Hello,

We sell air-driven handling parts from a catalogue to small workshops and to builders of assembly machines. They keep asking for a pneumatic angular gripper: two fingers that swing apart and close on a part, carried on a slide or a small robot wrist. We expect to sell 3,000 a year. It should be a mid-priced product, neither the cheapest nor a special.

Each finger must swing at least 18° in all, from well open to a little past parallel. At 0.5 MPa we want a closing moment of 2.9 N m on each finger. It should carry a 1 kg part held 30 mm from the finger pivots, and run at 180 cycles a minute. Both fingers must move together, so that the part ends up in the middle.

Customers have filtered air at 0.1 to 0.7 MPa and a five-port valve, so air should drive it both ways. Sometimes one finger hits an obstacle at full pressure while the other is free; nothing may bend. It works indoors in dry rooms at 0 to 50 °C.

Without jaws, it must stay within 80 x 45 x 110 mm in every finger position, and weigh no more than 600 g.

It has to fit what we already stock:
- a base adapter with a spigot 34 mm across and 2 mm high, and two M6 screws on a 46 mm circle;
- side plates, for either broad face, with two M6 screws 46 mm apart and 37.5 mm above the base;
- jaw blanks with two M6 screws 14 mm apart;
- M5 air fittings, both on one narrow face;
- 24 V magnetic cylinder switches for a T-slot 6.4 mm wide and 3.2 mm deep behind a 5.2 mm opening.

Worn seals should be renewable in a small workshop.

Please choose the processes and suppliers as you see fit.

Regards

# The design

## What the air has to deliver

The closing moment sets the size. 2.9 N m at 30 mm is 97 N on each finger. I allow 20% for friction, so the air must give 3.6 N m.

The worst load is one finger stalled alone at 0.7 MPa while it opens. It then takes the whole piston force, not half.

## One piston for two fingers

| Choice | Option | Result |
|---|---|---|
| Drive | Two pistons, one per finger | Two 25 mm bores with 4 mm walls fit in 62 mm, but need a second set of seals and a link to keep the fingers together |
| | **One piston, one cross pin** | The fingers are tied together by geometry |
| Bore | 25 mm | 189 N closing with a 12 mm rod; needs 38 mm arms, and the open fingers then span about 106 mm |
| | **32 mm** | 346 N closing with 21 mm arms |
| | 40 mm | Its piston cannot pass through the 34 mm recess that the adapter needs |
| Rod guide | One long bush, about 20 mm | Adds 12 mm and uses up the 110 mm height |
| | **8 mm bush plus the piston's lands** | The piston is there anyway |

The rod side of the piston closes the fingers: π/4 x (32² − 12²) x 0.5 = 346 N. Each finger gets half: 173 x 21 = 3.6 N m. This is the lowest value in the travel, because a tilted arm gains by 1/cos².

The fingers open 15° and close 5° past parallel. The stroke is 21 x (tan 15° + tan 5°), so I set 7.5 mm, which gives 20.1°.

## Two arms past one rod

Each finger is a bell crank on a 5 mm pin, 21 mm from the rod's axis. The rod ends in a tongue 6.5 mm thick. One finger's arm passes in front of it and the other's behind, each 5.5 mm thick. Turned half round, one finger serves both sides.

The pin moves straight and the arms swing, so the contact slides 21/cos 15° − 21 = 0.7 mm along each arm. A hardened roller in a fork takes this up. The fork is open at its end because the cross pin and rollers are already in place when the finger slides in.

With one finger stalled at 0.7 MPa:
- The piston gives 804 x 0.7 = 563 N, which is 583 N square to the arm and 422 N at 30 mm.
- I apply this both ways. The lower prong of the fork is the weak section: 583 x 3.7 mm on 5.5 x 3.4 mm gives about 205 MPa. Hardened 420 steel stands over 1,000 MPa.
- The pivot pin carries √(583² + 422²) = 720 N. If one cheek took it all, the shear would be 37 MPa.
- The cross pin bends at 583 x 3.3 / 6.3 = 305 MPa, so it is a hardened needle roller.

## Keeping the rod straight

The tilted fork pushes the rod sideways with 563 x tan 15° = 151 N, 43 mm above the piston's lower land. The bush is 19.5 mm above that land, so it takes 151 x 43.2 / 19.5 = 334 N. The load is also 6.25 mm off centre, which adds 180 N at right angles. Together that is 380 N, or 4.3 MPa on oiled bronze.

The rollers fill the room between tongue and side shims to within 0.05 mm. That limits the rod's twist.

## Ends of stroke, air and switches

A polyurethane bumper stands 1 mm proud at each end and stops the piston. The pins still brake the fingers and jaws there, which must be worked out for the heaviest jaws.

The lower port opens the fingers and the upper one closes them. The lower drilling ends in a 34 mm groove, which keeps its edge away from the piston seal; a ramp leads the seal into the bore. At full rate the air passes the 2 mm drillings at 804 / 3.14 x 45 mm/s = 11.5 m/s, which is slow.

A ring magnet on the piston works the switches through the aluminium wall. I choose ferrite-filled rubber, with an estimated 6 mT in the grooves, to be tested. No cable or hose belongs to the gripper.

The 10.2 mm deep switch grooves occupy the middle of the narrow faces. The base screws therefore sit 30° off that line on their 46 mm circle.

## Materials and processes

| Piece | Material | Process | What this asks of the shape |
|---|---|---|---|
| Body | aluminium 6063-T6 | extruded, sawn, bored, milled, hard anodised | Switch grooves run straight up from the base to the finger slot; all cylinder steps are cut from the base |
| Finger | stainless 420 | investment cast, milled, hardened, ground | Rounded edges, flat sides to grind |
| Piston rod | stainless 303 | turned, milled, ground | Run-out groove for the wheel |
| Roller | bearing steel 100Cr6 | turned, hardened, ground | Plain ring |
| Piston, end cap | aluminium 6061-T6 | turned, anodised | Round throughout |
| Magnet retainer | aluminium 6061-T6 | turned | Round throughout |
| Wear shim | stainless spring steel 301 | stamped | One thickness, reliefs beside the bend |
| Bumper | TPU | injection moulded | Small bead that snaps in |

A year's bodies are about 204 m of section, some 1.2 t, which is enough for an extrusion die. Milled from a block of 29 x 47 x 18 mm, a finger would lose nearly two thirds as chips, so it is cast.

Bought: needle rollers for all pins, flanged bronze bush, seals, O-rings, ring magnet, circlip and screws. The check valve for the closing hose and its tee are to be bought too, and packed loose with each gripper; they aren't in the model yet.

## Putting it together and taking it apart

1. Rod seal, then bush, go in from the base.
2. The rod, with cross pin and rollers fitted, goes in from above; its 13 mm head cannot pass the 12.3 mm hole.
3. From the base: retainer with bumper, magnet, piston with seals, M5 screw, cap, circlip.
4. Shims drop into the slot and stand by themselves on a foot.
5. Each finger slides in from its own side and gets its pin, which an M4 set screw locks.

For a new piston seal, the user first shuts off the air and vents both sides of the piston, the closing side with the check valve's hand vent, because trapped air could drive the cap out, then removes the circlip, draws the cap with an M4 screw and undoes the piston screw. The rod seal lies behind the pressed bush, so it needs a puller and a new bush.

## Check against the brief

| Target | Verdict |
|---|---|
| 2.9 N m per finger at 0.5 MPa | To be tested. With 30 N of seal drag and pin friction of 0.12 I estimate 3.2 N m. If 25% is lost it is 2.7 N m, and 0.53 MPa is needed; to keep to 0.5 MPa, the arms must then grow to 22.5 mm |
| 18° swing | Met, 20.1° |
| 1 kg at 30 mm | Met standing still at 0.5 MPa, with a jaw friction of 0.2: 2 x 90 N x 0.2 = 36 N against 10 N, even at 2.7 N m. Missed at 0.1 MPa: (69 − 30) x 21 / 30 x 0.2 = 5.5 N, so the jaws must hold by shape, or the buyer be asked for a higher least pressure. Fast moves depend on the jaws |
| 180 cycles a minute | To be tested, for wear above all; the gripper's own air path suffices |
| Fingers move together | Met, one cross pin |
| 0.1 to 0.7 MPa | At 0.1 MPa, 69 N against about 30 N of drag; to be tested |
| One finger stalled | Met for the steady force: 305 MPa in the cross pin and 205 MPa in the fork, where hardened steel stands over 1,000, and 563 x 6.25 / 73 = 48 MPa in the rod's tongue, where 303 stands 190. The blow depends on the jaws' mass and is still to be worked out |
| 80 x 45 x 110 mm | Met, 72 x 40 x 98 mm |
| 600 g | About 525 g estimated; to be weighed |
| 0 to 50 °C | Materials suit it: NBR, TPU and lithium grease serve from −20 to 80 °C; cold friction to be tested |
| Adapter, plates, jaws, fittings, switches | Sizes met as drawn. After the lead-in, only 1 mm of the spigot centres, and the cap's hub clears it by 0.1 mm, so the tolerances must be added up before release. Whether the switches answer to 6 mT is to be tested |
| Renewable seals | Partly missed: the rod seal needs a puller. The seal kit, not in the model yet, must therefore include a new bush, a puller that grips behind the old one and a mandrel to press the new one in, which makes the kit dearer |
| Mid price | Not costed; needs quotes for 3,000 a year, with valve and seal kit, before release |

Two more weak spots stay open. The finger slot is greased but open to dirt; it needs a cover, unless the buyer can rule out dust. The side mounting holes break into the switch grooves, so their screws must not go deeper than the 12 mm thread until the holes are made blind.

A third I can't accept: without air there is no grip, and a 1 kg part falls from the slide or wrist. Every gripper must therefore come with a pilot-operated check valve with a hand vent, which the user fits in the hose close to the closing port, and a tee that brings its pilot air from the opening hose; this adds to the price, and how long the seals then hold the part has to be tested. With the valve fitted, the fingers still press after the air is shut off, so anyone who reaches between them or changes jaws must first support the part and open the hand vent. The valve also takes some pressure and flow, so closing moment, 0.1 MPa and 180 cycles a minute are to be tested with it fitted.

design.py (build123d, millimetres) builds the pieces and their assembly, and ends with product, the parts list, where each made piece names the folder of its shop programs. Its other words: bodies: what moves as one, the first standing still; joins: how the copies of a body hold; joints: a tree, each at 0 in the pose drawn; flexible: thin and springy; stops: copies that meet at the end of a range; loops: pins that close a linkage; order: each copy with the way it comes from, and how far; show: about six seconds of the product at work; stands: false if it is held, hung or bolted down; mounted: what a wall, door or bench holds; along: threaded on before the wire is fixed; yearly: how many are made in a year; spec: the ratings, loads, sizes and flows of such a product; turn: leaves its place by turning; drives: what moves each axis; tools: tool points with their payload.

FILE: design.py
"""Pneumatic angular gripper, 32 mm bore, double acting."""

from math import atan, cos, degrees, pi, radians, sin, tan

from build123d import *


# Threads, ISO metric coarse: diameter, pitch, countersink
M4, M5, M6 = (4, 0.7, 4.4), (5, 0.8, 5.6), (6, 1, 6.4)
EDGE = 0.3  # broken edges
LEAD = 0.5  # lead-in chamfers
PLAY = 0.03  # running fits of ground parts
SEAL_LEAD = (0.4, 1)  # across and along, where a seal slides on

# Motion
OPEN_ANGLE = 15  # each finger leans out so far with the piston at the top
STROKE = 7.5  # brings each finger to 5 degrees inward
PIVOT_X, PIVOT_Z = 21, 58
CENTRE_Z = PIVOT_Z + PIVOT_X * tan(radians(OPEN_ANGLE))
SWING = OPEN_ANGLE - degrees(atan((CENTRE_Z - STROKE - PIVOT_Z) / PIVOT_X))

# Body: the extruded section
BODY_W, BODY_T, BODY_H = 60, 40, 68
CORNER_R = 0.8
BAND_W, BAND_DEPTH = 27.5, 0.3  # shallow band down the front
MOUTH_W, NECK_W, NECK_DEPTH = 11, 5.2, 7  # sensor groove
TEE_W, TEE_DEPTH = 6.4, 3.2  # standard T-slot for cylinder switches
GROOVE_R = 0.4

# Body: slot and holes
SLOT_W, FLOOR_Z = 18.8, 48.5  # the width is H9
PIVOT_D = 5
PIVOT_HOLE = PIVOT_D + PLAY  # in cheeks and fingers, for a DIN 5402-3 needle roller
LUG_X, LUG_HOLE_D, LUG_HOLE_DEPTH = 13, 5, 4  # a hole in the slot's floor for each shim's lug
MOUNT_PITCH, MOUNT_Z = 46, 37.5  # M6 mounting holes, drilled right through
MOUNT_THREAD = 12  # from each face
BASE_ANGLE, BASE_THREAD, BASE_DRILL = 30, 13, 16  # two M6 in the base, on the same pitch
SET_Y, SET_L = -14.6, 5  # M4 set screws in the front cheek
PORTS = {"open": (-12, 11), "close": (12, 31)}  # y, z of the M5 x 0.8 air ports
PORT_THREAD, PORT_DRILL = 6, 12
AIRWAY_D, AIRWAY_END = 2, 8.5  # from each port into the bore

# Body: the cylinder, hard anodised, and greased with grade 2 lithium grease like all that slides
BORE_D, BORE_TOP = 32, 38
RECESS_D = 34  # locating recess 34 H9, which also takes the cap
STEP_D, STEP_Z = 33.2, 9  # conical stop for the cap, wider than the piston seal
PORT_RELIEF_D, PORT_RELIEF_W = 34, 2.4  # the lower airway ends in this groove, where the seal cannot touch it
PORT_RAMPS = (0.5, 2)  # below and above the groove; the upper one leads the seal into the bore
CLIP_GROOVE_D, CLIP_GROOVE_Z, CLIP_GROOVE_W = 35.7, 2.6, 1.6  # for a DIN 472 ring 34 x 1.5

# Rod guide: seal and bush go straight into one seat from the cylinder, and the air holds the seal against the lip
GLAND_D, GLAND_W = 16, 3.5  # H7, for a rod seal 12 x 16 x 3 and the bush behind it
LIP_BORE = 12.3  # clear of the rod
GUIDE_D, BUSH_L, BUSH_GRIP = 12, 8, 0.04  # flanged bush of oiled sintered bronze
FLANGE_D, FLANGE_T = 20, 2  # seats on the end of the bore, and takes the upper bumper
BUSH_Z = BORE_TOP - FLANGE_T
LIP_Z = BUSH_Z + BUSH_L + GLAND_W

# Finger, from its pivot: x outward, z toward the tip
FINGER_T, FINGER_W, FINGER_L = 10, 18, 40
ARM_L, ARM_H, ARM_T, GUSSET = 24, 14, 5.5, 6
TIP_R, HEEL_R, NOSE_R, BLEND_R = 1.5, 3, 2.5, 1
FINGER_EDGE_R, SIDE_CUT = 1.2, 0.2  # each ground side cuts so far into the rounded edges, and leaves a crisp line
ARM_RISE, PRONG_RISE = 0.8, 0.5  # of the lower prong's tip and root, to clear the slot's floor when closed
SCOOP_X, SCOOP_W, SCOOP_DEPTH, SCOOP_R = 15, 8, 1.5, 5  # in the lower edge, to clear the rod's shoulder when open
ARM_ROOT_R = 0.5  # between the arm's inner face and the shank
JAW_HOLES = (20, 34)  # M6, through
FORK_W, FORK_CENTRE = 7, 20  # open slot for the roller, and the centre of its round end

# Pins, rollers and shims
PIVOT_L = 39.8
CENTRE_D, CENTRE_L, CENTRE_GRIP = 4, 17.8, 0.02  # DIN 5402-3 needle roller, pressed into the tongue
ROLLER_L = 5.8  # fills the room between tongue and shim, and so keeps the rod from twisting
SHIM_W, SHIM_H, SHIM_T, SHIM_R = 59.6, 19, 0.3, 1.2  # it stands on the slot's floor
SHIM_HOLE = 5.3
FOOT_W, FOOT_BEND_R = 3.5, 1.2  # a foot keeps the shim upright until the pins are in
LUG_Y, LUG_L, LUG_R = 1.6, 3, 0.8  # the foot's end turns down into its hole, so far past the middle
NOTCH_W, NOTCH_H = 1, 2.4  # bend reliefs beside the foot

# Bumpers
BUMPER_D, BUMPER_BORE, BUMPER_T = 20, 13, 2.5
BEAD_D, BEAD_T = 21.2, 0.7  # snaps under the pocket's lip
POCKET_D, POCKET_DEPTH = BUMPER_D + 0.2, 1.5
UNDERCUT_D, UNDERCUT_W = BEAD_D + 0.2, 0.8  # takes the bead

# Piston group
RETAINER_D, RETAINER_T = 30, 4
MAGNET_D, MAGNET_BORE, MAGNET_T = 28, 18, 4  # rubber magnet: 6 mT in the sensor grooves, side lobes under 1 mT
MAGNET_NIP = 0.1  # it is drawn at its free thickness
SKIRT_BORE, SKIRT_H = MAGNET_D + 0.2, 1  # centres the retainer on the magnet
PISTON_D, PISTON_T = BORE_D - 0.15, 7.7  # its hard anodised lands are the rod's second bearing
HUB_D, HUB_H = MAGNET_BORE - 0.2, MAGNET_T - MAGNET_NIP
PISTON_H = PISTON_T + HUB_H
SEAL_GROOVE_D, SEAL_GROOVE_W = 24, 3.5  # for a piston seal 32 x 24 x 3
SEAL_T = 3  # both seals
HEAD_SEAT_D, HEAD_SEAT_DEPTH, SCREW_HOLE, SCREW_L = 9.5, 4, 5.5, 20  # for ISO 4762 M5
SOCKET_D, SOCKET_DEPTH = 8, 5  # takes the rod's spigot
GASKET_ID, GASKET_CORD, GASKET_SEAT_D, GASKET_SEAT_DEPTH = 8, 1.5, 10.3, 2  # O-ring on the spigot
SHOULDER_Z = BUSH_Z - BUMPER_T
RETAINER_Z = SHOULDER_Z + POCKET_DEPTH - RETAINER_T
PISTON_Z = RETAINER_Z - PISTON_H

# Piston rod, from its shoulder
ROD_D = GUIDE_D - 0.05
HEAD_D, HEAD_ABOVE, TONGUE_T = 13, 6.5, 6.5  # the tongue is h9
HEAD_L, RELIEF_D, RELIEF_W = 13, 11.5, 1.1
TONGUE_L = HEAD_L + RELIEF_W  # the flats stay above the slot's floor over the whole stroke
SPIGOT_D, SPIGOT_L = SOCKET_D - 0.05, 7.2
ROD_THREAD, ROD_DRILL = 19, 22  # from the spigot's end; the thread begins above the shoulder
ROD_PIN = CENTRE_Z - SHOULDER_Z
ROD_TOP = ROD_PIN + HEAD_ABOVE

# End cap and circlip
CLIP_T, CLIP_B, CLIP_LUG, CLIP_EYE, CLIP_GAP = 1.5, 3.3, 5.4, 2.5, 7  # DIN 472 34 x 1.5
CAP_Z = CLIP_GROOVE_Z + CLIP_T
CAP_D, CAP_T = RECESS_D - 0.1, STEP_Z - CLIP_GROOVE_Z - CLIP_GROOVE_W
CAP_CONE = (CAP_D - STEP_D) / 2  # meets the body's stop
CAP_BOSS_D = 25
CAP_HUB_D, CAP_HUB_H = 10, 2  # underneath, to grip it by
PULL_THREAD, PULL_DRILL = 4, 5.6  # blind M4 in the hub, to draw the cap for new seals
CAP_H = PISTON_Z - STROKE - (BUMPER_T - POCKET_DEPTH) - CAP_Z
CAP_GROOVE_D, CAP_GROOVE_W, CAP_RING_ID, CAP_RING_CORD = 31.7, 2, 31.5, 1.5

UP = (Align.CENTER, Align.CENTER, Align.MIN)
DOWN = (Align.CENTER, Align.CENTER, Align.MAX)


def tap_drill(thread):
    return thread[0] - thread[1]


def drilled(d, depth, point=118):
    """A blind hole down from z = 0, with the drill's point."""
    with BuildPart(mode=Mode.PRIVATE) as hole:
        with BuildSketch(Plane.XZ):
            Polygon((0, 0), (0, -depth - d / 2 / tan(radians(point / 2))), (d / 2, -depth), (d / 2, 0), align=None)
        revolve(axis=Axis.Z)
    return hole.part


def mouth(d):
    """A 90 degree countersink, d across at z = 0."""
    with BuildPart(mode=Mode.PRIVATE) as cone:
        Cone(d / 4, d / 2, d / 4, align=DOWN)
    return cone.part


def tapped(thread, depth, drill=None):
    """A countersunk thread down from z = 0, and its blind core hole if it has one."""
    with BuildPart(mode=Mode.PRIVATE) as hole:
        Cylinder(thread[0] / 2, depth, align=DOWN)
        add(mouth(thread[2]))
        if drill:
            add(drilled(tap_drill(thread), drill))
    return hole.part


def face_at(point, normal):
    return Plane(origin=point, z_dir=normal)


def rounded_outline(corners):
    """A sketch through corners given as x, y and radius."""
    with BuildSketch(mode=Mode.PRIVATE) as outline:
        Polygon(*[(x, y) for x, y, _ in corners], align=None)
        for x, y, radius in corners:
            if radius:
                fillet(outline.vertices().sort_by_distance((x, y, 0))[0], radius)
    return outline.sketch


def body_outline():
    """The extruded section, anticlockwise: x, y and the radius of each corner."""
    x, y = BODY_W / 2, BODY_T / 2
    flare = (MOUTH_W - NECK_W) / 2
    quarter = [
        (x - NECK_DEPTH - TEE_DEPTH, TEE_W / 2, GROOVE_R),
        (x - NECK_DEPTH, TEE_W / 2, 0),
        (x - NECK_DEPTH, NECK_W / 2, 0),
        (x - flare, NECK_W / 2, GROOVE_R),
        (x, MOUTH_W / 2, GROOVE_R),
        (x, y, CORNER_R),
        (BAND_W / 2, y, 0),
        (BAND_W / 2, y - BAND_DEPTH, 0),
    ]
    half = quarter + [(-a, b, r) for a, b, r in reversed(quarter)]
    return half + [(-a, -b, r) for a, b, r in half]


def bore_outline():
    """Radius and height of the cylinder's wall, from the base to the end of the bore, with a lead-in wherever a seal enters."""
    past_clip = CLIP_GROOVE_Z + CLIP_GROOVE_W
    below, above = (PORTS["open"][1] + way * PORT_RELIEF_W / 2 for way in (-1, 1))
    return [
        (RECESS_D / 2 + SEAL_LEAD[0], 0),
        (RECESS_D / 2, SEAL_LEAD[1]),
        (RECESS_D / 2, CLIP_GROOVE_Z),
        (RECESS_D / 2 + SEAL_LEAD[0], past_clip),
        (RECESS_D / 2, past_clip + SEAL_LEAD[1]),
        (RECESS_D / 2, STEP_Z - (RECESS_D - STEP_D) / 2),
        (STEP_D / 2, STEP_Z),
        (STEP_D / 2, below - PORT_RAMPS[0]),
        (PORT_RELIEF_D / 2, below),
        (PORT_RELIEF_D / 2, above),
        (BORE_D / 2, above + PORT_RAMPS[1]),
        (BORE_D / 2, BORE_TOP),
    ]


def gland_outline():
    """Radius and height of the seat for bush and rod seal, from its lead-in to the lip."""
    return [(GLAND_D / 2 + SEAL_LEAD[0], BORE_TOP), (GLAND_D / 2, BORE_TOP + SEAL_LEAD[1]), (GLAND_D / 2, LIP_Z)]


def lug_holes():
    return [(LUG_X, 0), (-LUG_X, 0)]


def base_holes():
    x, y = MOUNT_PITCH / 2 * cos(radians(BASE_ANGLE)), MOUNT_PITCH / 2 * sin(radians(BASE_ANGLE))
    return [(x, y), (-x, -y)]


def make_body():
    with BuildPart() as body:
        with BuildSketch():
            RectangleRounded(BODY_W, BODY_T, CORNER_R)
        extrude(amount=BODY_H)
        rims = body.edges().group_by(Axis.Z)
        chamfer(rims[0] + rims[-1], EDGE)

        # Bands and sensor grooves of the extruded section
        with BuildSketch():
            add(rounded_outline(body_outline()))
        extrude(amount=BODY_H, mode=Mode.INTERSECT)

        # Finger slot, with a lead-in along each cheek
        with BuildSketch(Plane.YZ):
            wall = [(SLOT_W / 2, FLOOR_Z), (SLOT_W / 2, BODY_H - EDGE), (SLOT_W / 2 + EDGE, BODY_H)]
            Polygon(*wall, *[(-y, z) for y, z in reversed(wall)], align=None)
        extrude(amount=BODY_W / 2, both=True, mode=Mode.SUBTRACT)

        # Cylinder, gland, lip and circlip groove
        with BuildSketch(Plane.XZ):
            r = LIP_BORE / 2
            lip = [(r, LIP_Z), (r, FLOOR_Z - EDGE), (r + EDGE, FLOOR_Z)]
            Polygon((0, 0), *bore_outline(), *gland_outline(), *lip, (0, FLOOR_Z), align=None)
        revolve(axis=Axis.Z, mode=Mode.SUBTRACT)
        with Locations((0, 0, CLIP_GROOVE_Z)):
            Cylinder(CLIP_GROOVE_D / 2, CLIP_GROOVE_W, align=UP, mode=Mode.SUBTRACT)

        # Holes for the shims' lugs
        with Locations(*[(x, y, FLOOR_Z) for x, y in lug_holes()]):
            add(drilled(LUG_HOLE_D, LUG_HOLE_DEPTH, point=140), mode=Mode.SUBTRACT)
            add(mouth(LUG_HOLE_D + 2 * EDGE), mode=Mode.SUBTRACT)

        # Pivot holes and mounting holes
        with BuildSketch(Plane.XZ):
            with Locations((PIVOT_X, PIVOT_Z), (-PIVOT_X, PIVOT_Z)):
                Circle(PIVOT_HOLE / 2)
            with Locations((MOUNT_PITCH / 2, MOUNT_Z), (-MOUNT_PITCH / 2, MOUNT_Z)):
                Circle(tap_drill(M6) / 2)
        extrude(amount=BODY_T / 2, both=True, mode=Mode.SUBTRACT)
        for side in (1, -1):
            for face in (1, -1):
                with Locations(face_at((side * PIVOT_X, face * BODY_T / 2, PIVOT_Z), (0, face, 0))):
                    add(mouth(PIVOT_D + 2 * EDGE), mode=Mode.SUBTRACT)
                with Locations(face_at((side * MOUNT_PITCH / 2, face * BODY_T / 2, MOUNT_Z), (0, face, 0))):
                    add(tapped(M6, MOUNT_THREAD), mode=Mode.SUBTRACT)

            # Set screw hole, as far as the pivot's axis
            with Locations(face_at((side * BODY_W / 2, SET_Y, PIVOT_Z), (side, 0, 0))):
                add(tapped(M4, BODY_W / 2 - PIVOT_X), mode=Mode.SUBTRACT)

        # Air ports
        for y, z in PORTS.values():
            with Locations(face_at((BODY_W / 2, y, z), (1, 0, 0))):
                add(tapped(M5, PORT_THREAD, PORT_DRILL), mode=Mode.SUBTRACT)
                add(drilled(AIRWAY_D, BODY_W / 2 - AIRWAY_END), mode=Mode.SUBTRACT)

        # Mounting holes in the base
        with Locations(*[face_at((x, y, 0), (0, 0, -1)) for x, y in base_holes()]):
            add(tapped(M6, BASE_THREAD, BASE_DRILL), mode=Mode.SUBTRACT)
    return body.part


def finger_blank():
    """Shank and arm between their ground sides, before the arm's inner face, the fork and the holes are cut."""
    x, y, z = FINGER_T / 2, FINGER_W / 2 + SIDE_CUT, ARM_H / 2
    shank = [(x, -z, HEEL_R), (x, FINGER_L, TIP_R), (-x, FINGER_L, TIP_R)]
    arm = [(-x, z + GUSSET, BLEND_R), (-x - GUSSET, z, BLEND_R), (-ARM_L, z, NOSE_R), (-ARM_L, ARM_RISE - z, NOSE_R)]
    scoop = [(-SCOOP_X - SCOOP_W / 2, PRONG_RISE - z, SCOOP_R), (-SCOOP_X, SCOOP_DEPTH - z, SCOOP_R), (-SCOOP_X + SCOOP_W / 2, -z, SCOOP_R)]
    with BuildPart(mode=Mode.PRIVATE) as blank:
        for corners, depth in ((shank + [(-x, -z, TIP_R)], 2 * y), (shank + arm + scoop, SIDE_CUT + ARM_T + ARM_ROOT_R)):
            with BuildSketch(Plane.XZ.offset(y)):
                add(rounded_outline(corners))
            extrude(amount=-depth)
        flanks = blank.faces().sort_by(Axis.Y)
        fillet(flanks[0].edges() + flanks[-1].edges(), FINGER_EDGE_R)
        Box(3 * ARM_L, FINGER_W, 3 * FINGER_L, mode=Mode.INTERSECT)
    return blank.part


def make_finger():
    with BuildPart() as finger:
        add(finger_blank())

        # Inner face of the arm, with a radius toward the shank
        near, far, face = -FINGER_T / 2, -ARM_L - 1, ARM_T - FINGER_W / 2
        with BuildSketch():
            add(rounded_outline([(near, face, ARM_ROOT_R), (near, 0, 0), (far, 0, 0), (far, face, 0)]))
        extrude(amount=FINGER_L, both=True, mode=Mode.SUBTRACT)

        # Pivot bore and fork
        with BuildSketch(Plane.XZ):
            Circle(PIVOT_HOLE / 2)
            with Locations((-ARM_L, 0)):
                SlotCenterToCenter(2 * (ARM_L - FORK_CENTRE), FORK_W)
                RegularPolygon(FORK_W / 2 + LEAD, 4)
        extrude(amount=FINGER_W / 2, both=True, mode=Mode.SUBTRACT)
        for side in (1, -1):
            with Locations(face_at((0, side * FINGER_W / 2, 0), (0, side, 0))):
                add(mouth(PIVOT_D + 2 * EDGE), mode=Mode.SUBTRACT)

            # Threads for the user's jaws
            with Locations(*[face_at((side * FINGER_T / 2, 0, z), (side, 0, 0)) for z in JAW_HOLES]):
                add(tapped(M6, FINGER_T / 2), mode=Mode.SUBTRACT)
    return finger.part


def make_roller():
    with BuildPart() as roller:
        Cylinder((FORK_W - PLAY) / 2, ROLLER_L, align=UP)
        Hole((CENTRE_D + PLAY) / 2)
        chamfer(roller.edges().filter_by(GeomType.CIRCLE), EDGE)
    return roller.part


def shim_holes():
    return [(side * PIVOT_X, PIVOT_Z - FLOOR_Z - SHIM_H / 2) for side in (1, -1)]


def make_wear_shim():
    """Its burr side, z = 0, lies against the cheek."""
    floor, reach, t = -SHIM_H / 2, SLOT_W / 2 + LUG_Y, SHIM_T
    inside, outside = FOOT_BEND_R, FOOT_BEND_R + t
    with BuildPart() as shim:
        with BuildSketch():
            RectangleRounded(SHIM_W, SHIM_H, SHIM_R)
            with Locations(*shim_holes()):
                Circle(SHIM_HOLE / 2, mode=Mode.SUBTRACT)
            with Locations((LUG_X, floor)):
                Rectangle(FOOT_W, 2 * outside, mode=Mode.SUBTRACT)
                with GridLocations(FOOT_W + NOTCH_W, 0, 2, 1):
                    SlotOverall(2 * NOTCH_H, NOTCH_W, rotation=90, mode=Mode.SUBTRACT)
        extrude(amount=t)

        # Foot along the slot's floor, and its lug
        under = [(floor + NOTCH_H, 0, 0), (floor, 0, outside), (floor, reach - t, inside), (floor - LUG_L, reach - t, 0)]
        over = [(floor - LUG_L, reach, 0), (floor + t, reach, outside), (floor + t, t, inside), (floor + NOTCH_H, t, 0)]
        with BuildSketch(Plane.YZ.offset(LUG_X)):
            add(rounded_outline(under + over))
        extrude(amount=FOOT_W / 2, both=True)
        fillet(shim.edges().filter_by(Axis.Z).group_by(Axis.Y)[0], LUG_R)
    return shim.part


def rod_outline(stock=0.0):
    """Radius and height from the spigot's end to the head; stock lies on the sealing diameter."""
    r = ROD_D / 2 + stock
    return [
        (SPIGOT_D / 2 - LEAD, -SPIGOT_L),
        (SPIGOT_D / 2, -SPIGOT_L + LEAD),
        (SPIGOT_D / 2, 0),
        (r - SEAL_LEAD[0], 0),
        (r, SEAL_LEAD[1]),
        (r, ROD_TOP - HEAD_L),
        (HEAD_D / 2, ROD_TOP - HEAD_L),
        (HEAD_D / 2, ROD_TOP - LEAD),
        (HEAD_D / 2 - LEAD, ROD_TOP),
    ]


def make_piston_rod():
    with BuildPart() as rod:
        with BuildSketch(Plane.XZ):
            Polygon((0, -SPIGOT_L), *rod_outline(), (0, ROD_TOP), align=None)
        revolve(axis=Axis.Z)

        # Run-out for the grinding wheel
        with BuildSketch(Plane.XY.offset(ROD_TOP - HEAD_L)):
            Circle(HEAD_D / 2)
            Circle(RELIEF_D / 2, mode=Mode.SUBTRACT)
        extrude(amount=-RELIEF_W, mode=Mode.SUBTRACT)

        # Two flats leave the tongue between the fingers' arms
        with Locations(*[(0, side * (TONGUE_T + HEAD_D) / 2, ROD_TOP) for side in (1, -1)]):
            Box(HEAD_D, HEAD_D, TONGUE_L, align=DOWN, mode=Mode.SUBTRACT)
        for side in (1, -1):
            with Locations(face_at((0, side * TONGUE_T / 2, ROD_PIN), (0, side, 0))):
                Cylinder((CENTRE_D - CENTRE_GRIP) / 2, TONGUE_T, align=DOWN, mode=Mode.SUBTRACT)
                add(mouth(CENTRE_D + 2 * EDGE), mode=Mode.SUBTRACT)

        # The screw passes freely through the spigot
        with Locations(face_at((0, 0, -SPIGOT_L), (0, 0, -1))):
            add(drilled(SCREW_HOLE, SPIGOT_L), mode=Mode.SUBTRACT)
            add(tapped(M5, ROD_THREAD, ROD_DRILL), mode=Mode.SUBTRACT)
    return rod.part


def make_piston():
    with BuildPart() as piston:
        Cylinder(PISTON_D / 2, PISTON_T, align=UP)
        chamfer(piston.edges().filter_by(GeomType.CIRCLE), LEAD)
        Cylinder(HUB_D / 2, PISTON_H, align=UP)
        chamfer(piston.edges().group_by(Axis.Z)[-1], LEAD)

        # Seal groove
        with BuildSketch(Plane.XY.offset(PISTON_T / 2)):
            Circle(BORE_D / 2)
            Circle(SEAL_GROOVE_D / 2, mode=Mode.SUBTRACT)
        extrude(amount=SEAL_GROOVE_W / 2, both=True, mode=Mode.SUBTRACT)

        # Screw seat below; rod socket and O-ring seat above
        with Locations(face_at((0, 0, 0), (0, 0, -1))):
            CounterBoreHole(SCREW_HOLE / 2, HEAD_SEAT_D / 2, HEAD_SEAT_DEPTH)
            add(mouth(HEAD_SEAT_D + 2 * EDGE), mode=Mode.SUBTRACT)
        with Locations((0, 0, PISTON_H)):
            CounterBoreHole(SOCKET_D / 2, GASKET_SEAT_D / 2, GASKET_SEAT_DEPTH, SOCKET_DEPTH)
        for z, d in ((PISTON_H, GASKET_SEAT_D), (PISTON_H - GASKET_SEAT_DEPTH, SOCKET_D)):
            with Locations((0, 0, z)):
                add(mouth(d + 2 * EDGE), mode=Mode.SUBTRACT)
    return piston.part


def bumper_pocket():
    """Down from z = 0: lead-in, lip and undercut."""
    with BuildPart(mode=Mode.PRIVATE) as pocket:
        with BuildSketch(Plane.XZ):
            r, lip = POCKET_D / 2, UNDERCUT_W - POCKET_DEPTH
            Polygon((0, 0), (0, -POCKET_DEPTH), (UNDERCUT_D / 2, -POCKET_DEPTH), (UNDERCUT_D / 2, lip), (r, lip), (r, -EDGE), (r + EDGE, 0), align=None)
        revolve(axis=Axis.Z)
    return pocket.part


def make_magnet_retainer():
    with BuildPart() as retainer:
        with Locations((0, 0, -SKIRT_H)):
            Cylinder(RETAINER_D / 2, SKIRT_H + RETAINER_T, align=UP)
        chamfer(retainer.edges().sort_by(Axis.Z)[-1], EDGE)
        with Locations((0, 0, RETAINER_T)):
            add(bumper_pocket(), mode=Mode.SUBTRACT)

        # Seat of the magnet, and bore for the rod's spigot
        with Locations(face_at((0, 0, -SKIRT_H), (0, 0, -1))):
            CounterBoreHole(SOCKET_D / 2, SKIRT_BORE / 2, SKIRT_H)
        for z, way, d in ((-SKIRT_H, -1, SKIRT_BORE), (0, -1, SOCKET_D), (RETAINER_T - POCKET_DEPTH, 1, SOCKET_D)):
            with Locations(face_at((0, 0, z), (0, 0, way))):
                Cone(d / 2, d / 2 + EDGE, EDGE, align=DOWN, mode=Mode.SUBTRACT)
    return retainer.part


def make_end_cap():
    with BuildPart() as cap:
        Cylinder(CAP_D / 2, CAP_T, align=UP)
        chamfer(cap.edges().group_by(Axis.Z)[0], EDGE)
        chamfer(cap.edges().group_by(Axis.Z)[-1], CAP_CONE)
        Cylinder(CAP_BOSS_D / 2, CAP_H, align=UP)
        chamfer(cap.edges().group_by(Axis.Z)[-1], EDGE)
        with Locations((0, 0, CAP_H)):
            add(bumper_pocket(), mode=Mode.SUBTRACT)

        # O-ring groove
        with BuildSketch(Plane.XY.offset(CAP_T / 2)):
            Circle(RECESS_D / 2)
            Circle(CAP_GROOVE_D / 2, mode=Mode.SUBTRACT)
        extrude(amount=CAP_GROOVE_W / 2, both=True, mode=Mode.SUBTRACT)

        # Hub with the pulling thread
        Cylinder(CAP_HUB_D / 2, CAP_HUB_H, align=DOWN)
        chamfer(cap.edges().group_by(Axis.Z)[0], EDGE)
        with Locations(face_at((0, 0, -CAP_HUB_H), (0, 0, -1))):
            add(tapped(M4, PULL_THREAD), mode=Mode.SUBTRACT)
            Cylinder(tap_drill(M4) / 2, PULL_DRILL, align=DOWN, mode=Mode.SUBTRACT)
    return cap.part


def make_bumper():
    with BuildPart() as bumper:
        Cylinder(BUMPER_D / 2, BUMPER_T, align=UP)
        Cylinder(BEAD_D / 2, BEAD_T, align=UP)
        Hole(BUMPER_BORE / 2)
    return bumper.part


# Bought parts; the seals have their free sizes


def needle_roller(d, length):
    """DIN 5402-3 form B: hardened, ground, with flat ends."""
    with BuildPart() as pin:
        Cylinder(d / 2, length)
        chamfer(pin.edges().filter_by(GeomType.CIRCLE), EDGE)
    return pin.part


def make_pivot_pin():
    return needle_roller(PIVOT_D, PIVOT_L)


def make_centre_pin():
    return needle_roller(CENTRE_D, CENTRE_L)


def make_guide_bush():
    """Its bore is drawn as it is after pressing in."""
    with BuildPart() as bush:
        Cylinder((GLAND_D + BUSH_GRIP) / 2, BUSH_L, align=UP)
        Cylinder(FLANGE_D / 2, FLANGE_T, align=UP)
        Hole(GUIDE_D / 2)
        ends = bush.edges().filter_by(GeomType.CIRCLE).group_by(Axis.Z)
        chamfer(ends[0] + ends[-1], EDGE)
    return bush.part


def make_ring_magnet():
    with BuildPart() as magnet:
        Cylinder(MAGNET_D / 2, MAGNET_T, align=UP)
        Hole(MAGNET_BORE / 2)
    return magnet.part


def o_ring(bore, cord):
    with BuildPart() as part:
        Torus((bore + cord) / 2, cord / 2)
    return part.part


def make_cap_o_ring():
    return o_ring(CAP_RING_ID, CAP_RING_CORD)


def make_piston_o_ring():
    return o_ring(GASKET_ID, GASKET_CORD)


def make_piston_seal():
    """Compact double-acting seal: a round bead on each side of a waist."""
    inner, outer = SEAL_GROOVE_D / 2 - 0.2, BORE_D / 2 + 0.3
    waist, waist_r = 2, 0.8
    with BuildPart() as seal:
        with BuildSketch(Plane.XZ):
            with Locations(((inner + outer) / 2, 0)):
                SlotOverall(outer - inner, SEAL_T)
                with GridLocations(0, waist + 2 * waist_r, 1, 2):
                    Circle(waist_r, mode=Mode.SUBTRACT)
        revolve(axis=Axis.Z)
    return seal.part


def make_rod_seal():
    """U-cup with its lips toward -z."""
    inner, outer, flare, lip = GUIDE_D / 2, GLAND_D / 2, 0.2, 0.7
    with BuildPart() as seal:
        with BuildSketch(Plane.XZ):
            Polygon(
                (inner - flare, 0), (inner - flare + lip, 0), ((inner + outer) / 2, SEAL_T / 2),
                (outer + flare - lip, 0), (outer + flare, 0), (outer, SEAL_T), (inner, SEAL_T), align=None,
            )
        revolve(axis=Axis.Z)
    return seal.part


def make_circlip():
    """DIN 472 ring as it sits in its groove."""
    r, offset = CLIP_GROOVE_D / 2, 0.7
    lug = degrees((CLIP_GAP + CLIP_LUG) / 2 / (r - CLIP_LUG / 2))
    with BuildPart() as clip:
        with BuildSketch():
            Circle(r)
            with Locations((0, -offset)):
                Circle(r - CLIP_B + offset, mode=Mode.SUBTRACT)
            with PolarLocations(r - CLIP_LUG / 2 - 0.3, 2, -90 - lug, 4 * lug):
                Circle(CLIP_LUG / 2)
                Circle(CLIP_EYE / 2, mode=Mode.SUBTRACT)
            with Locations((0, -r)):
                Rectangle(CLIP_GAP, r, mode=Mode.SUBTRACT)
        extrude(amount=CLIP_T)
    return clip.part


def make_piston_screw():
    """ISO 4762 M5."""
    head_d, head_h, key, key_depth = 8.5, 5, 4, 2.75
    with BuildPart() as screw:
        Cylinder(head_d / 2, head_h, align=UP)
        Cylinder(M5[0] / 2, SCREW_L, align=DOWN)
        ends = screw.edges().filter_by(GeomType.CIRCLE).sort_by(Axis.Z)
        chamfer([ends[0], ends[-1]], LEAD)
        with BuildSketch(Plane.XY.offset(head_h)):
            RegularPolygon(key / 2, 6, major_radius=False)
        extrude(amount=-key_depth, mode=Mode.SUBTRACT)
    return screw.part


def make_set_screw():
    """ISO 4026 M4."""
    key, key_depth = 2, 1.5
    with BuildPart() as screw:
        Cylinder(M4[0] / 2, SET_L, align=DOWN)
        chamfer(screw.edges().sort_by(Axis.Z)[0], LEAD)
        with BuildSketch():
            RegularPolygon(key / 2, 6, major_radius=False)
        extrude(amount=-key_depth, mode=Mode.SUBTRACT)
    return screw.part


if __name__ == "__main__":
    finger, pivot_pin, roller, shim = make_finger(), make_pivot_pin(), make_roller(), make_wear_shim()
    bumper, set_screw = make_bumper(), make_set_screw()
    set_x = PIVOT_X + PIVOT_D / 2 + SET_L
    roller_y = (TONGUE_T / 2 + SLOT_W / 2 - SHIM_T - ROLLER_L) / 2
    assembly = Compound(children=[
        Location((0, 0, 0)) * make_body(),  # Body-1
        Location((PIVOT_X, 0, PIVOT_Z), (0, OPEN_ANGLE, 0)) * finger,  # Finger-1
        Location((-PIVOT_X, 0, PIVOT_Z), (0, -OPEN_ANGLE, 180)) * finger,  # Finger-2
        *[Location((side * PIVOT_X, 0, PIVOT_Z), (90, 0, 0)) * pivot_pin for side in (1, -1)],  # Pivot pin
        *[Location((side * set_x, SET_Y, PIVOT_Z), (0, side * 90, 0)) * set_screw for side in (1, -1)],  # Set screw
        *[Location((0, side * SLOT_W / 2, FLOOR_Z + SHIM_H / 2), (90, 90 - side * 90, 0)) * shim for side in (-1, 1)],  # Wear shim
        Location((0, 0, SHOULDER_Z)) * make_piston_rod(),  # Piston rod-1
        Location((0, 0, CENTRE_Z), (90, 0, 0)) * make_centre_pin(),  # Centre pin-1
        *[Location((0, -side * roller_y, CENTRE_Z), (side * 90, 0, 0)) * roller for side in (1, -1)],  # Roller
        Location((0, 0, LIP_Z - SEAL_T)) * make_rod_seal(),  # Rod seal-1
        Location((0, 0, BUSH_Z)) * make_guide_bush(),  # Guide bush-1
        Location((0, 0, SHOULDER_Z)) * bumper,  # Bumper-1
        Location((0, 0, RETAINER_Z)) * make_magnet_retainer(),  # Magnet retainer-1
        Location((0, 0, PISTON_Z + PISTON_T)) * make_ring_magnet(),  # Ring magnet-1
        Location((0, 0, PISTON_Z)) * make_piston(),  # Piston-1
        Location((0, 0, PISTON_Z + PISTON_T / 2)) * make_piston_seal(),  # Piston seal-1
        Location((0, 0, RETAINER_Z - GASKET_SEAT_DEPTH / 2)) * make_piston_o_ring(),  # Piston O-ring-1
        Location((0, 0, PISTON_Z + HEAD_SEAT_DEPTH), (180, 0, 0)) * make_piston_screw(),  # Piston screw-1
        Location((0, 0, CAP_Z + CAP_H - POCKET_DEPTH)) * bumper,  # Bumper-2
        Location((0, 0, CAP_Z)) * make_end_cap(),  # End cap-1
        Location((0, 0, CAP_Z + CAP_T / 2)) * make_cap_o_ring(),  # Cap O-ring-1
        Location((0, 0, CLIP_GROOVE_Z)) * make_circlip(),  # Circlip-1
    ])

# Air is the only supply: 0.1 to 0.7 MPa from the user's five-port valve. The lower port opens the fingers, the upper one closes them.
# No cable or board belongs to the gripper; the user's 24 V switches slide into the grooves and sense the ring magnet.
WORKING_MPA, HIGHEST_MPA, CYCLES_A_MINUTE = 0.5, 0.7, 180
PULL_AREA = pi / 4 * (BORE_D**2 - GUIDE_D**2)  # the rod side, which closes the fingers
LEAN = (cos(radians(OPEN_ANGLE)), sin(radians(OPEN_ANGLE)))
FORK_Y = (FINGER_W - ARM_T) / 2
GRIP_REACH = 30  # from the pivots to where the rated grip acts
GRIP_MOMENT = 2900  # N mm on each finger at the working pressure, after friction; an estimate
HIGHEST_GRIP = round(pi / 4 * BORE_D**2 * HIGHEST_MPA * PIVOT_X / LEAN[0] ** 2 / GRIP_REACH)  # N on a finger that stalls alone, with air on the full bore


def grip_point(side):
    return [side * (PIVOT_X + GRIP_REACH * LEAN[1]), 0, PIVOT_Z + GRIP_REACH * LEAN[0]]


product = {
    "name": "Pneumatic angular gripper, 32 mm bore, double acting",
    "yearly": 3000,
    "pieces": {
        "Body": {"folder": "body", "material": "aluminium 6063-T6", "finish": "anodised aluminium"},
        "Finger": {"folder": "finger", "material": "stainless steel 420", "finish": "#7d7b7c steel"},
        "Wear shim": {"folder": "wear_shim", "material": "stainless spring steel 301", "finish": "blackened steel"},
        "Piston rod": {"folder": "piston_rod", "material": "stainless steel 303", "finish": "stainless steel"},
        "Roller": {"folder": "roller", "material": "bearing steel 100Cr6", "finish": "blackened steel"},
        "Piston": {"folder": "piston", "material": "aluminium 6061-T6", "finish": "anodised aluminium"},
        "Magnet retainer": {"folder": "magnet_retainer", "material": "aluminium 6061-T6", "finish": "aluminium"},
        "End cap": {"folder": "end_cap", "material": "aluminium 6061-T6", "finish": "anodised aluminium"},
        "Bumper": {"folder": "bumper", "material": "TPU", "finish": "#d8b25a plastic"},
        "Pivot pin": {"bought": f"needle roller DIN 5402-3 NRB {PIVOT_D} x {PIVOT_L}, 60 HRC, black oxide", "material": "bearing steel 100Cr6", "finish": "blackened steel"},
        "Centre pin": {"bought": f"needle roller DIN 5402-3 NRB {CENTRE_D} x {CENTRE_L}, 60 HRC", "material": "bearing steel 100Cr6", "finish": "steel"},
        "Guide bush": {"bought": f"flanged sintered bronze bush {GUIDE_D} x {GLAND_D} x {BUSH_L}, flange {FLANGE_D} x {FLANGE_T}", "material": "sintered bronze", "finish": "bronze"},
        "Ring magnet": {"bought": "rubber ring magnet 28 x 18 x 4, ferrite, Br 0.24 T, axial", "material": "ferrite-filled rubber", "finish": "black rubber", "grams": 5.2},
        "Piston seal": {"bought": "pneumatic piston seal NBR 32 x 24 x 3", "material": "rubber NBR", "finish": "black rubber"},
        "Rod seal": {"bought": "U-cup rod seal NBR 12 x 16 x 3", "material": "rubber NBR", "finish": "black rubber"},
        "Cap O-ring": {"bought": f"ORING {CAP_RING_ID}x{CAP_RING_CORD}", "material": "rubber NBR"},
        "Piston O-ring": {"bought": f"ORING {GASKET_ID}x{GASKET_CORD}", "material": "rubber NBR"},
        "Circlip": {"bought": "internal circlip DIN 472 34 x 1.5", "material": "spring steel", "finish": "blackened steel", "flexible": True},
        "Piston screw": {"bought": f"ISO4762 M5x{SCREW_L}"},
        "Set screw": {"bought": f"ISO4026 M4x{SET_L}", "finish": "blackened steel"},
    },
    "bodies": {
        "body": ["Body-1"],
        "piston": ["Piston rod-1", "Centre pin-1", "Bumper-1", "Magnet retainer-1", "Ring magnet-1",
                   "Piston-1", "Piston seal-1", "Piston O-ring-1", "Piston screw-1"],
        "front roller": ["Roller-1"],
        "back roller": ["Roller-2"],
        "right finger": ["Finger-1"],
        "left finger": ["Finger-2"],
    },
    "joins": [
        ["Centre pin-1", "Piston rod-1", "press"],
        ["Guide bush-1", "Body-1", "press"],
        ["Bumper-1", "Magnet retainer-1", "snap"],
        ["Bumper-2", "End cap-1", "snap"],
        ["Piston screw-1", "Piston rod-1", "glue"],  # screwed in at 4 N m with removable thread locker
        ["Set screw-1", "Body-1", "glue"],  # screwed in with removable thread locker
        ["Set screw-2", "Body-1", "glue"],  # likewise
        ["Circlip-1", "Body-1", "snap"],
    ],
    "joints": [
        {"name": "stroke", "type": "slide", "on": "body", "moves": "piston", "at": [0, 0, CENTRE_Z], "axis": [0, 0, 1], "range": [-STROKE, 0]},
        {"name": "right finger", "type": "hinge", "on": "body", "moves": "right finger", "at": [PIVOT_X, 0, PIVOT_Z], "axis": [0, 1, 0], "range": [-SWING, 0]},
        {"name": "left finger", "type": "hinge", "on": "body", "moves": "left finger", "at": [-PIVOT_X, 0, PIVOT_Z], "axis": [0, -1, 0], "range": [-SWING, 0]},
        {"name": "front roller", "type": "hinge", "on": "piston", "moves": "front roller", "at": [0, -FORK_Y, CENTRE_Z], "axis": [0, 1, 0]},
        {"name": "back roller", "type": "hinge", "on": "piston", "moves": "back roller", "at": [0, FORK_Y, CENTRE_Z], "axis": [0, 1, 0]},
    ],
    "loops": [
        {"between": ["right finger", "front roller"], "type": "slot", "at": [0, -FORK_Y, CENTRE_Z], "axis": [0, 1, 0], "along": [LEAN[0], 0, -LEAN[1]]},
        {"between": ["left finger", "back roller"], "type": "slot", "at": [0, FORK_Y, CENTRE_Z], "axis": [0, 1, 0], "along": [LEAN[0], 0, LEAN[1]]},
    ],
    "stops": [
        {"joint": "stroke", "at": 0, "between": ["Bumper-1", "Guide bush-1"]},
        {"joint": "stroke", "at": -STROKE, "between": ["Piston-1", "Bumper-2"]},
    ],
    # Closing force at the working and the highest pressure, and the mean speed at the full rate
    "drives": [{"joint": "stroke", "by": ["Body-1", "Piston-1"], "rated": round(PULL_AREA * WORKING_MPA),
                "peak": round(PULL_AREA * HIGHEST_MPA), "speed": 2 * STROKE * CYCLES_A_MINUTE / 60}],
    "tools": [{"on": "Finger-1", "at": grip_point(1), "payload_kg": 1}],  # the load hangs between the user's jaws on both fingers
    "order": [
        {"put": ["Body-1"]},
        {"put": ["Rod seal-1"], "from": [0, 0, -1], "travel": 50},
        {"put": ["Guide bush-1"], "from": [0, 0, -1], "travel": 50},
        {"group": "rod", "steps": [
            {"put": ["Piston rod-1"]},
            {"put": ["Centre pin-1"], "from": [0, -1, 0], "travel": 20},
            {"put": ["Roller-1"], "from": [0, -1, 0], "travel": 10},
            {"put": ["Roller-2"], "from": [0, 1, 0], "travel": 10},
        ]},
        {"put": ["@rod"], "from": [0, 0, 1], "travel": 50},
        # With the base up and the rod's tongue in the nest, the loose rings are stacked on the spigot one by one
        {"group": "retainer", "steps": [
            {"put": ["Magnet retainer-1"]},
            {"put": ["Bumper-1"], "from": [0, 0, 1], "travel": 10},
        ]},
        {"put": ["@retainer"], "from": [0, 0, -1], "travel": 45},
        {"put": ["Ring magnet-1"], "from": [0, 0, -1], "travel": 45},
        {"group": "piston", "steps": [
            {"put": ["Piston-1"]},
            {"put": ["Piston seal-1"], "from": [0, 0, -1], "travel": 10},
            {"put": ["Piston O-ring-1"], "from": [0, 0, 1], "travel": 10},
        ]},
        {"put": ["@piston"], "from": [0, 0, -1], "travel": 45},
        {"put": ["Piston screw-1"], "from": [0, 0, -1], "travel": 45},
        {"group": "cap", "steps": [
            {"put": ["End cap-1"]},
            {"put": ["Cap O-ring-1"], "from": [0, 0, 1], "travel": 10},
            {"put": ["Bumper-2"], "from": [0, 0, 1], "travel": 10},
        ]},
        {"put": ["@cap"], "from": [0, 0, -1], "travel": 20},
        {"put": ["Circlip-1"], "from": [0, 0, -1], "travel": 10},
        {"put": ["Wear shim-1"], "from": [0, 0, 1], "travel": 30},
        {"put": ["Wear shim-2"], "from": [0, 0, 1], "travel": 30},
        {"put": ["Finger-1"], "from": [1, 0, 0], "travel": 40, "turn": {"at": [0, 0, CENTRE_Z], "axis": [0, -1, 0], "angle": OPEN_ANGLE}},
        {"put": ["Pivot pin-1"], "from": [0, -1, 0], "travel": 45},
        {"put": ["Finger-2"], "from": [-1, 0, 0], "travel": 40, "turn": {"at": [0, 0, CENTRE_Z], "axis": [0, 1, 0], "angle": OPEN_ANGLE}},
        {"put": ["Pivot pin-2"], "from": [0, -1, 0], "travel": 45},
        {"put": ["Set screw-1"], "from": [1, 0, 0], "travel": 10},
        {"put": ["Set screw-2"], "from": [-1, 0, 0], "travel": 10},
    ],
    "show": [
        {"move": {"stroke": -STROKE}, "seconds": 1.2},
        {"move": {"stroke": 0}, "seconds": 1.2},
        {"move": {"stroke": -STROKE}, "seconds": 0.8},
        {"move": {"stroke": 0}, "seconds": 0.8},
        {"move": {"stroke": -STROKE}, "seconds": 1},
        {"move": {"stroke": 0}, "seconds": 1},
    ],
    "stands": False,
    "mounted": ["Body-1"],  # bolted to a wrist or slide in use
    "spec": {
        "grams": 525,
        "size": [None, BODY_T, PIVOT_Z + FINGER_L],  # the height with parallel fingers
        "mates": [["Body-1", "M5"], ["Body-1", "M6"], ["Finger-1", "M6"], ["Finger-2", "M6"]],
        # Each finger takes half of the piston's force
        "work": [{"drive": "stroke", "by": "fluid", "out": name, "travel": 20, "newtons": GRIP_MOMENT, "rated": round(PULL_AREA * WORKING_MPA / 2)}
                 for name in ("right finger", "left finger")],
        "loads": [{"in": "Body-1", "bar": 10 * HIGHEST_MPA}]
        + [{"on": copy, "newtons": HIGHEST_GRIP, "way": [way * side * LEAN[0], 0, -way * LEAN[1]], "at": grip_point(side)}
           for copy, side in (("Finger-1", 1), ("Finger-2", -1)) for way in (1, -1)],
        "flows": [
            {"of": "air", "bar": 10 * HIGHEST_MPA, "bore": AIRWAY_D, "in": [BODY_W / 2 - 1, *PORTS["open"]], "out": [BORE_D / 2 - 2, 0, PORTS["open"][1]]},
            {"of": "air", "bar": 10 * HIGHEST_MPA, "bore": AIRWAY_D, "in": [BODY_W / 2 - 1, *PORTS["close"]], "out": [BORE_D / 2 - 1, 0, BORE_TOP - 2]},
        ],
    },
}
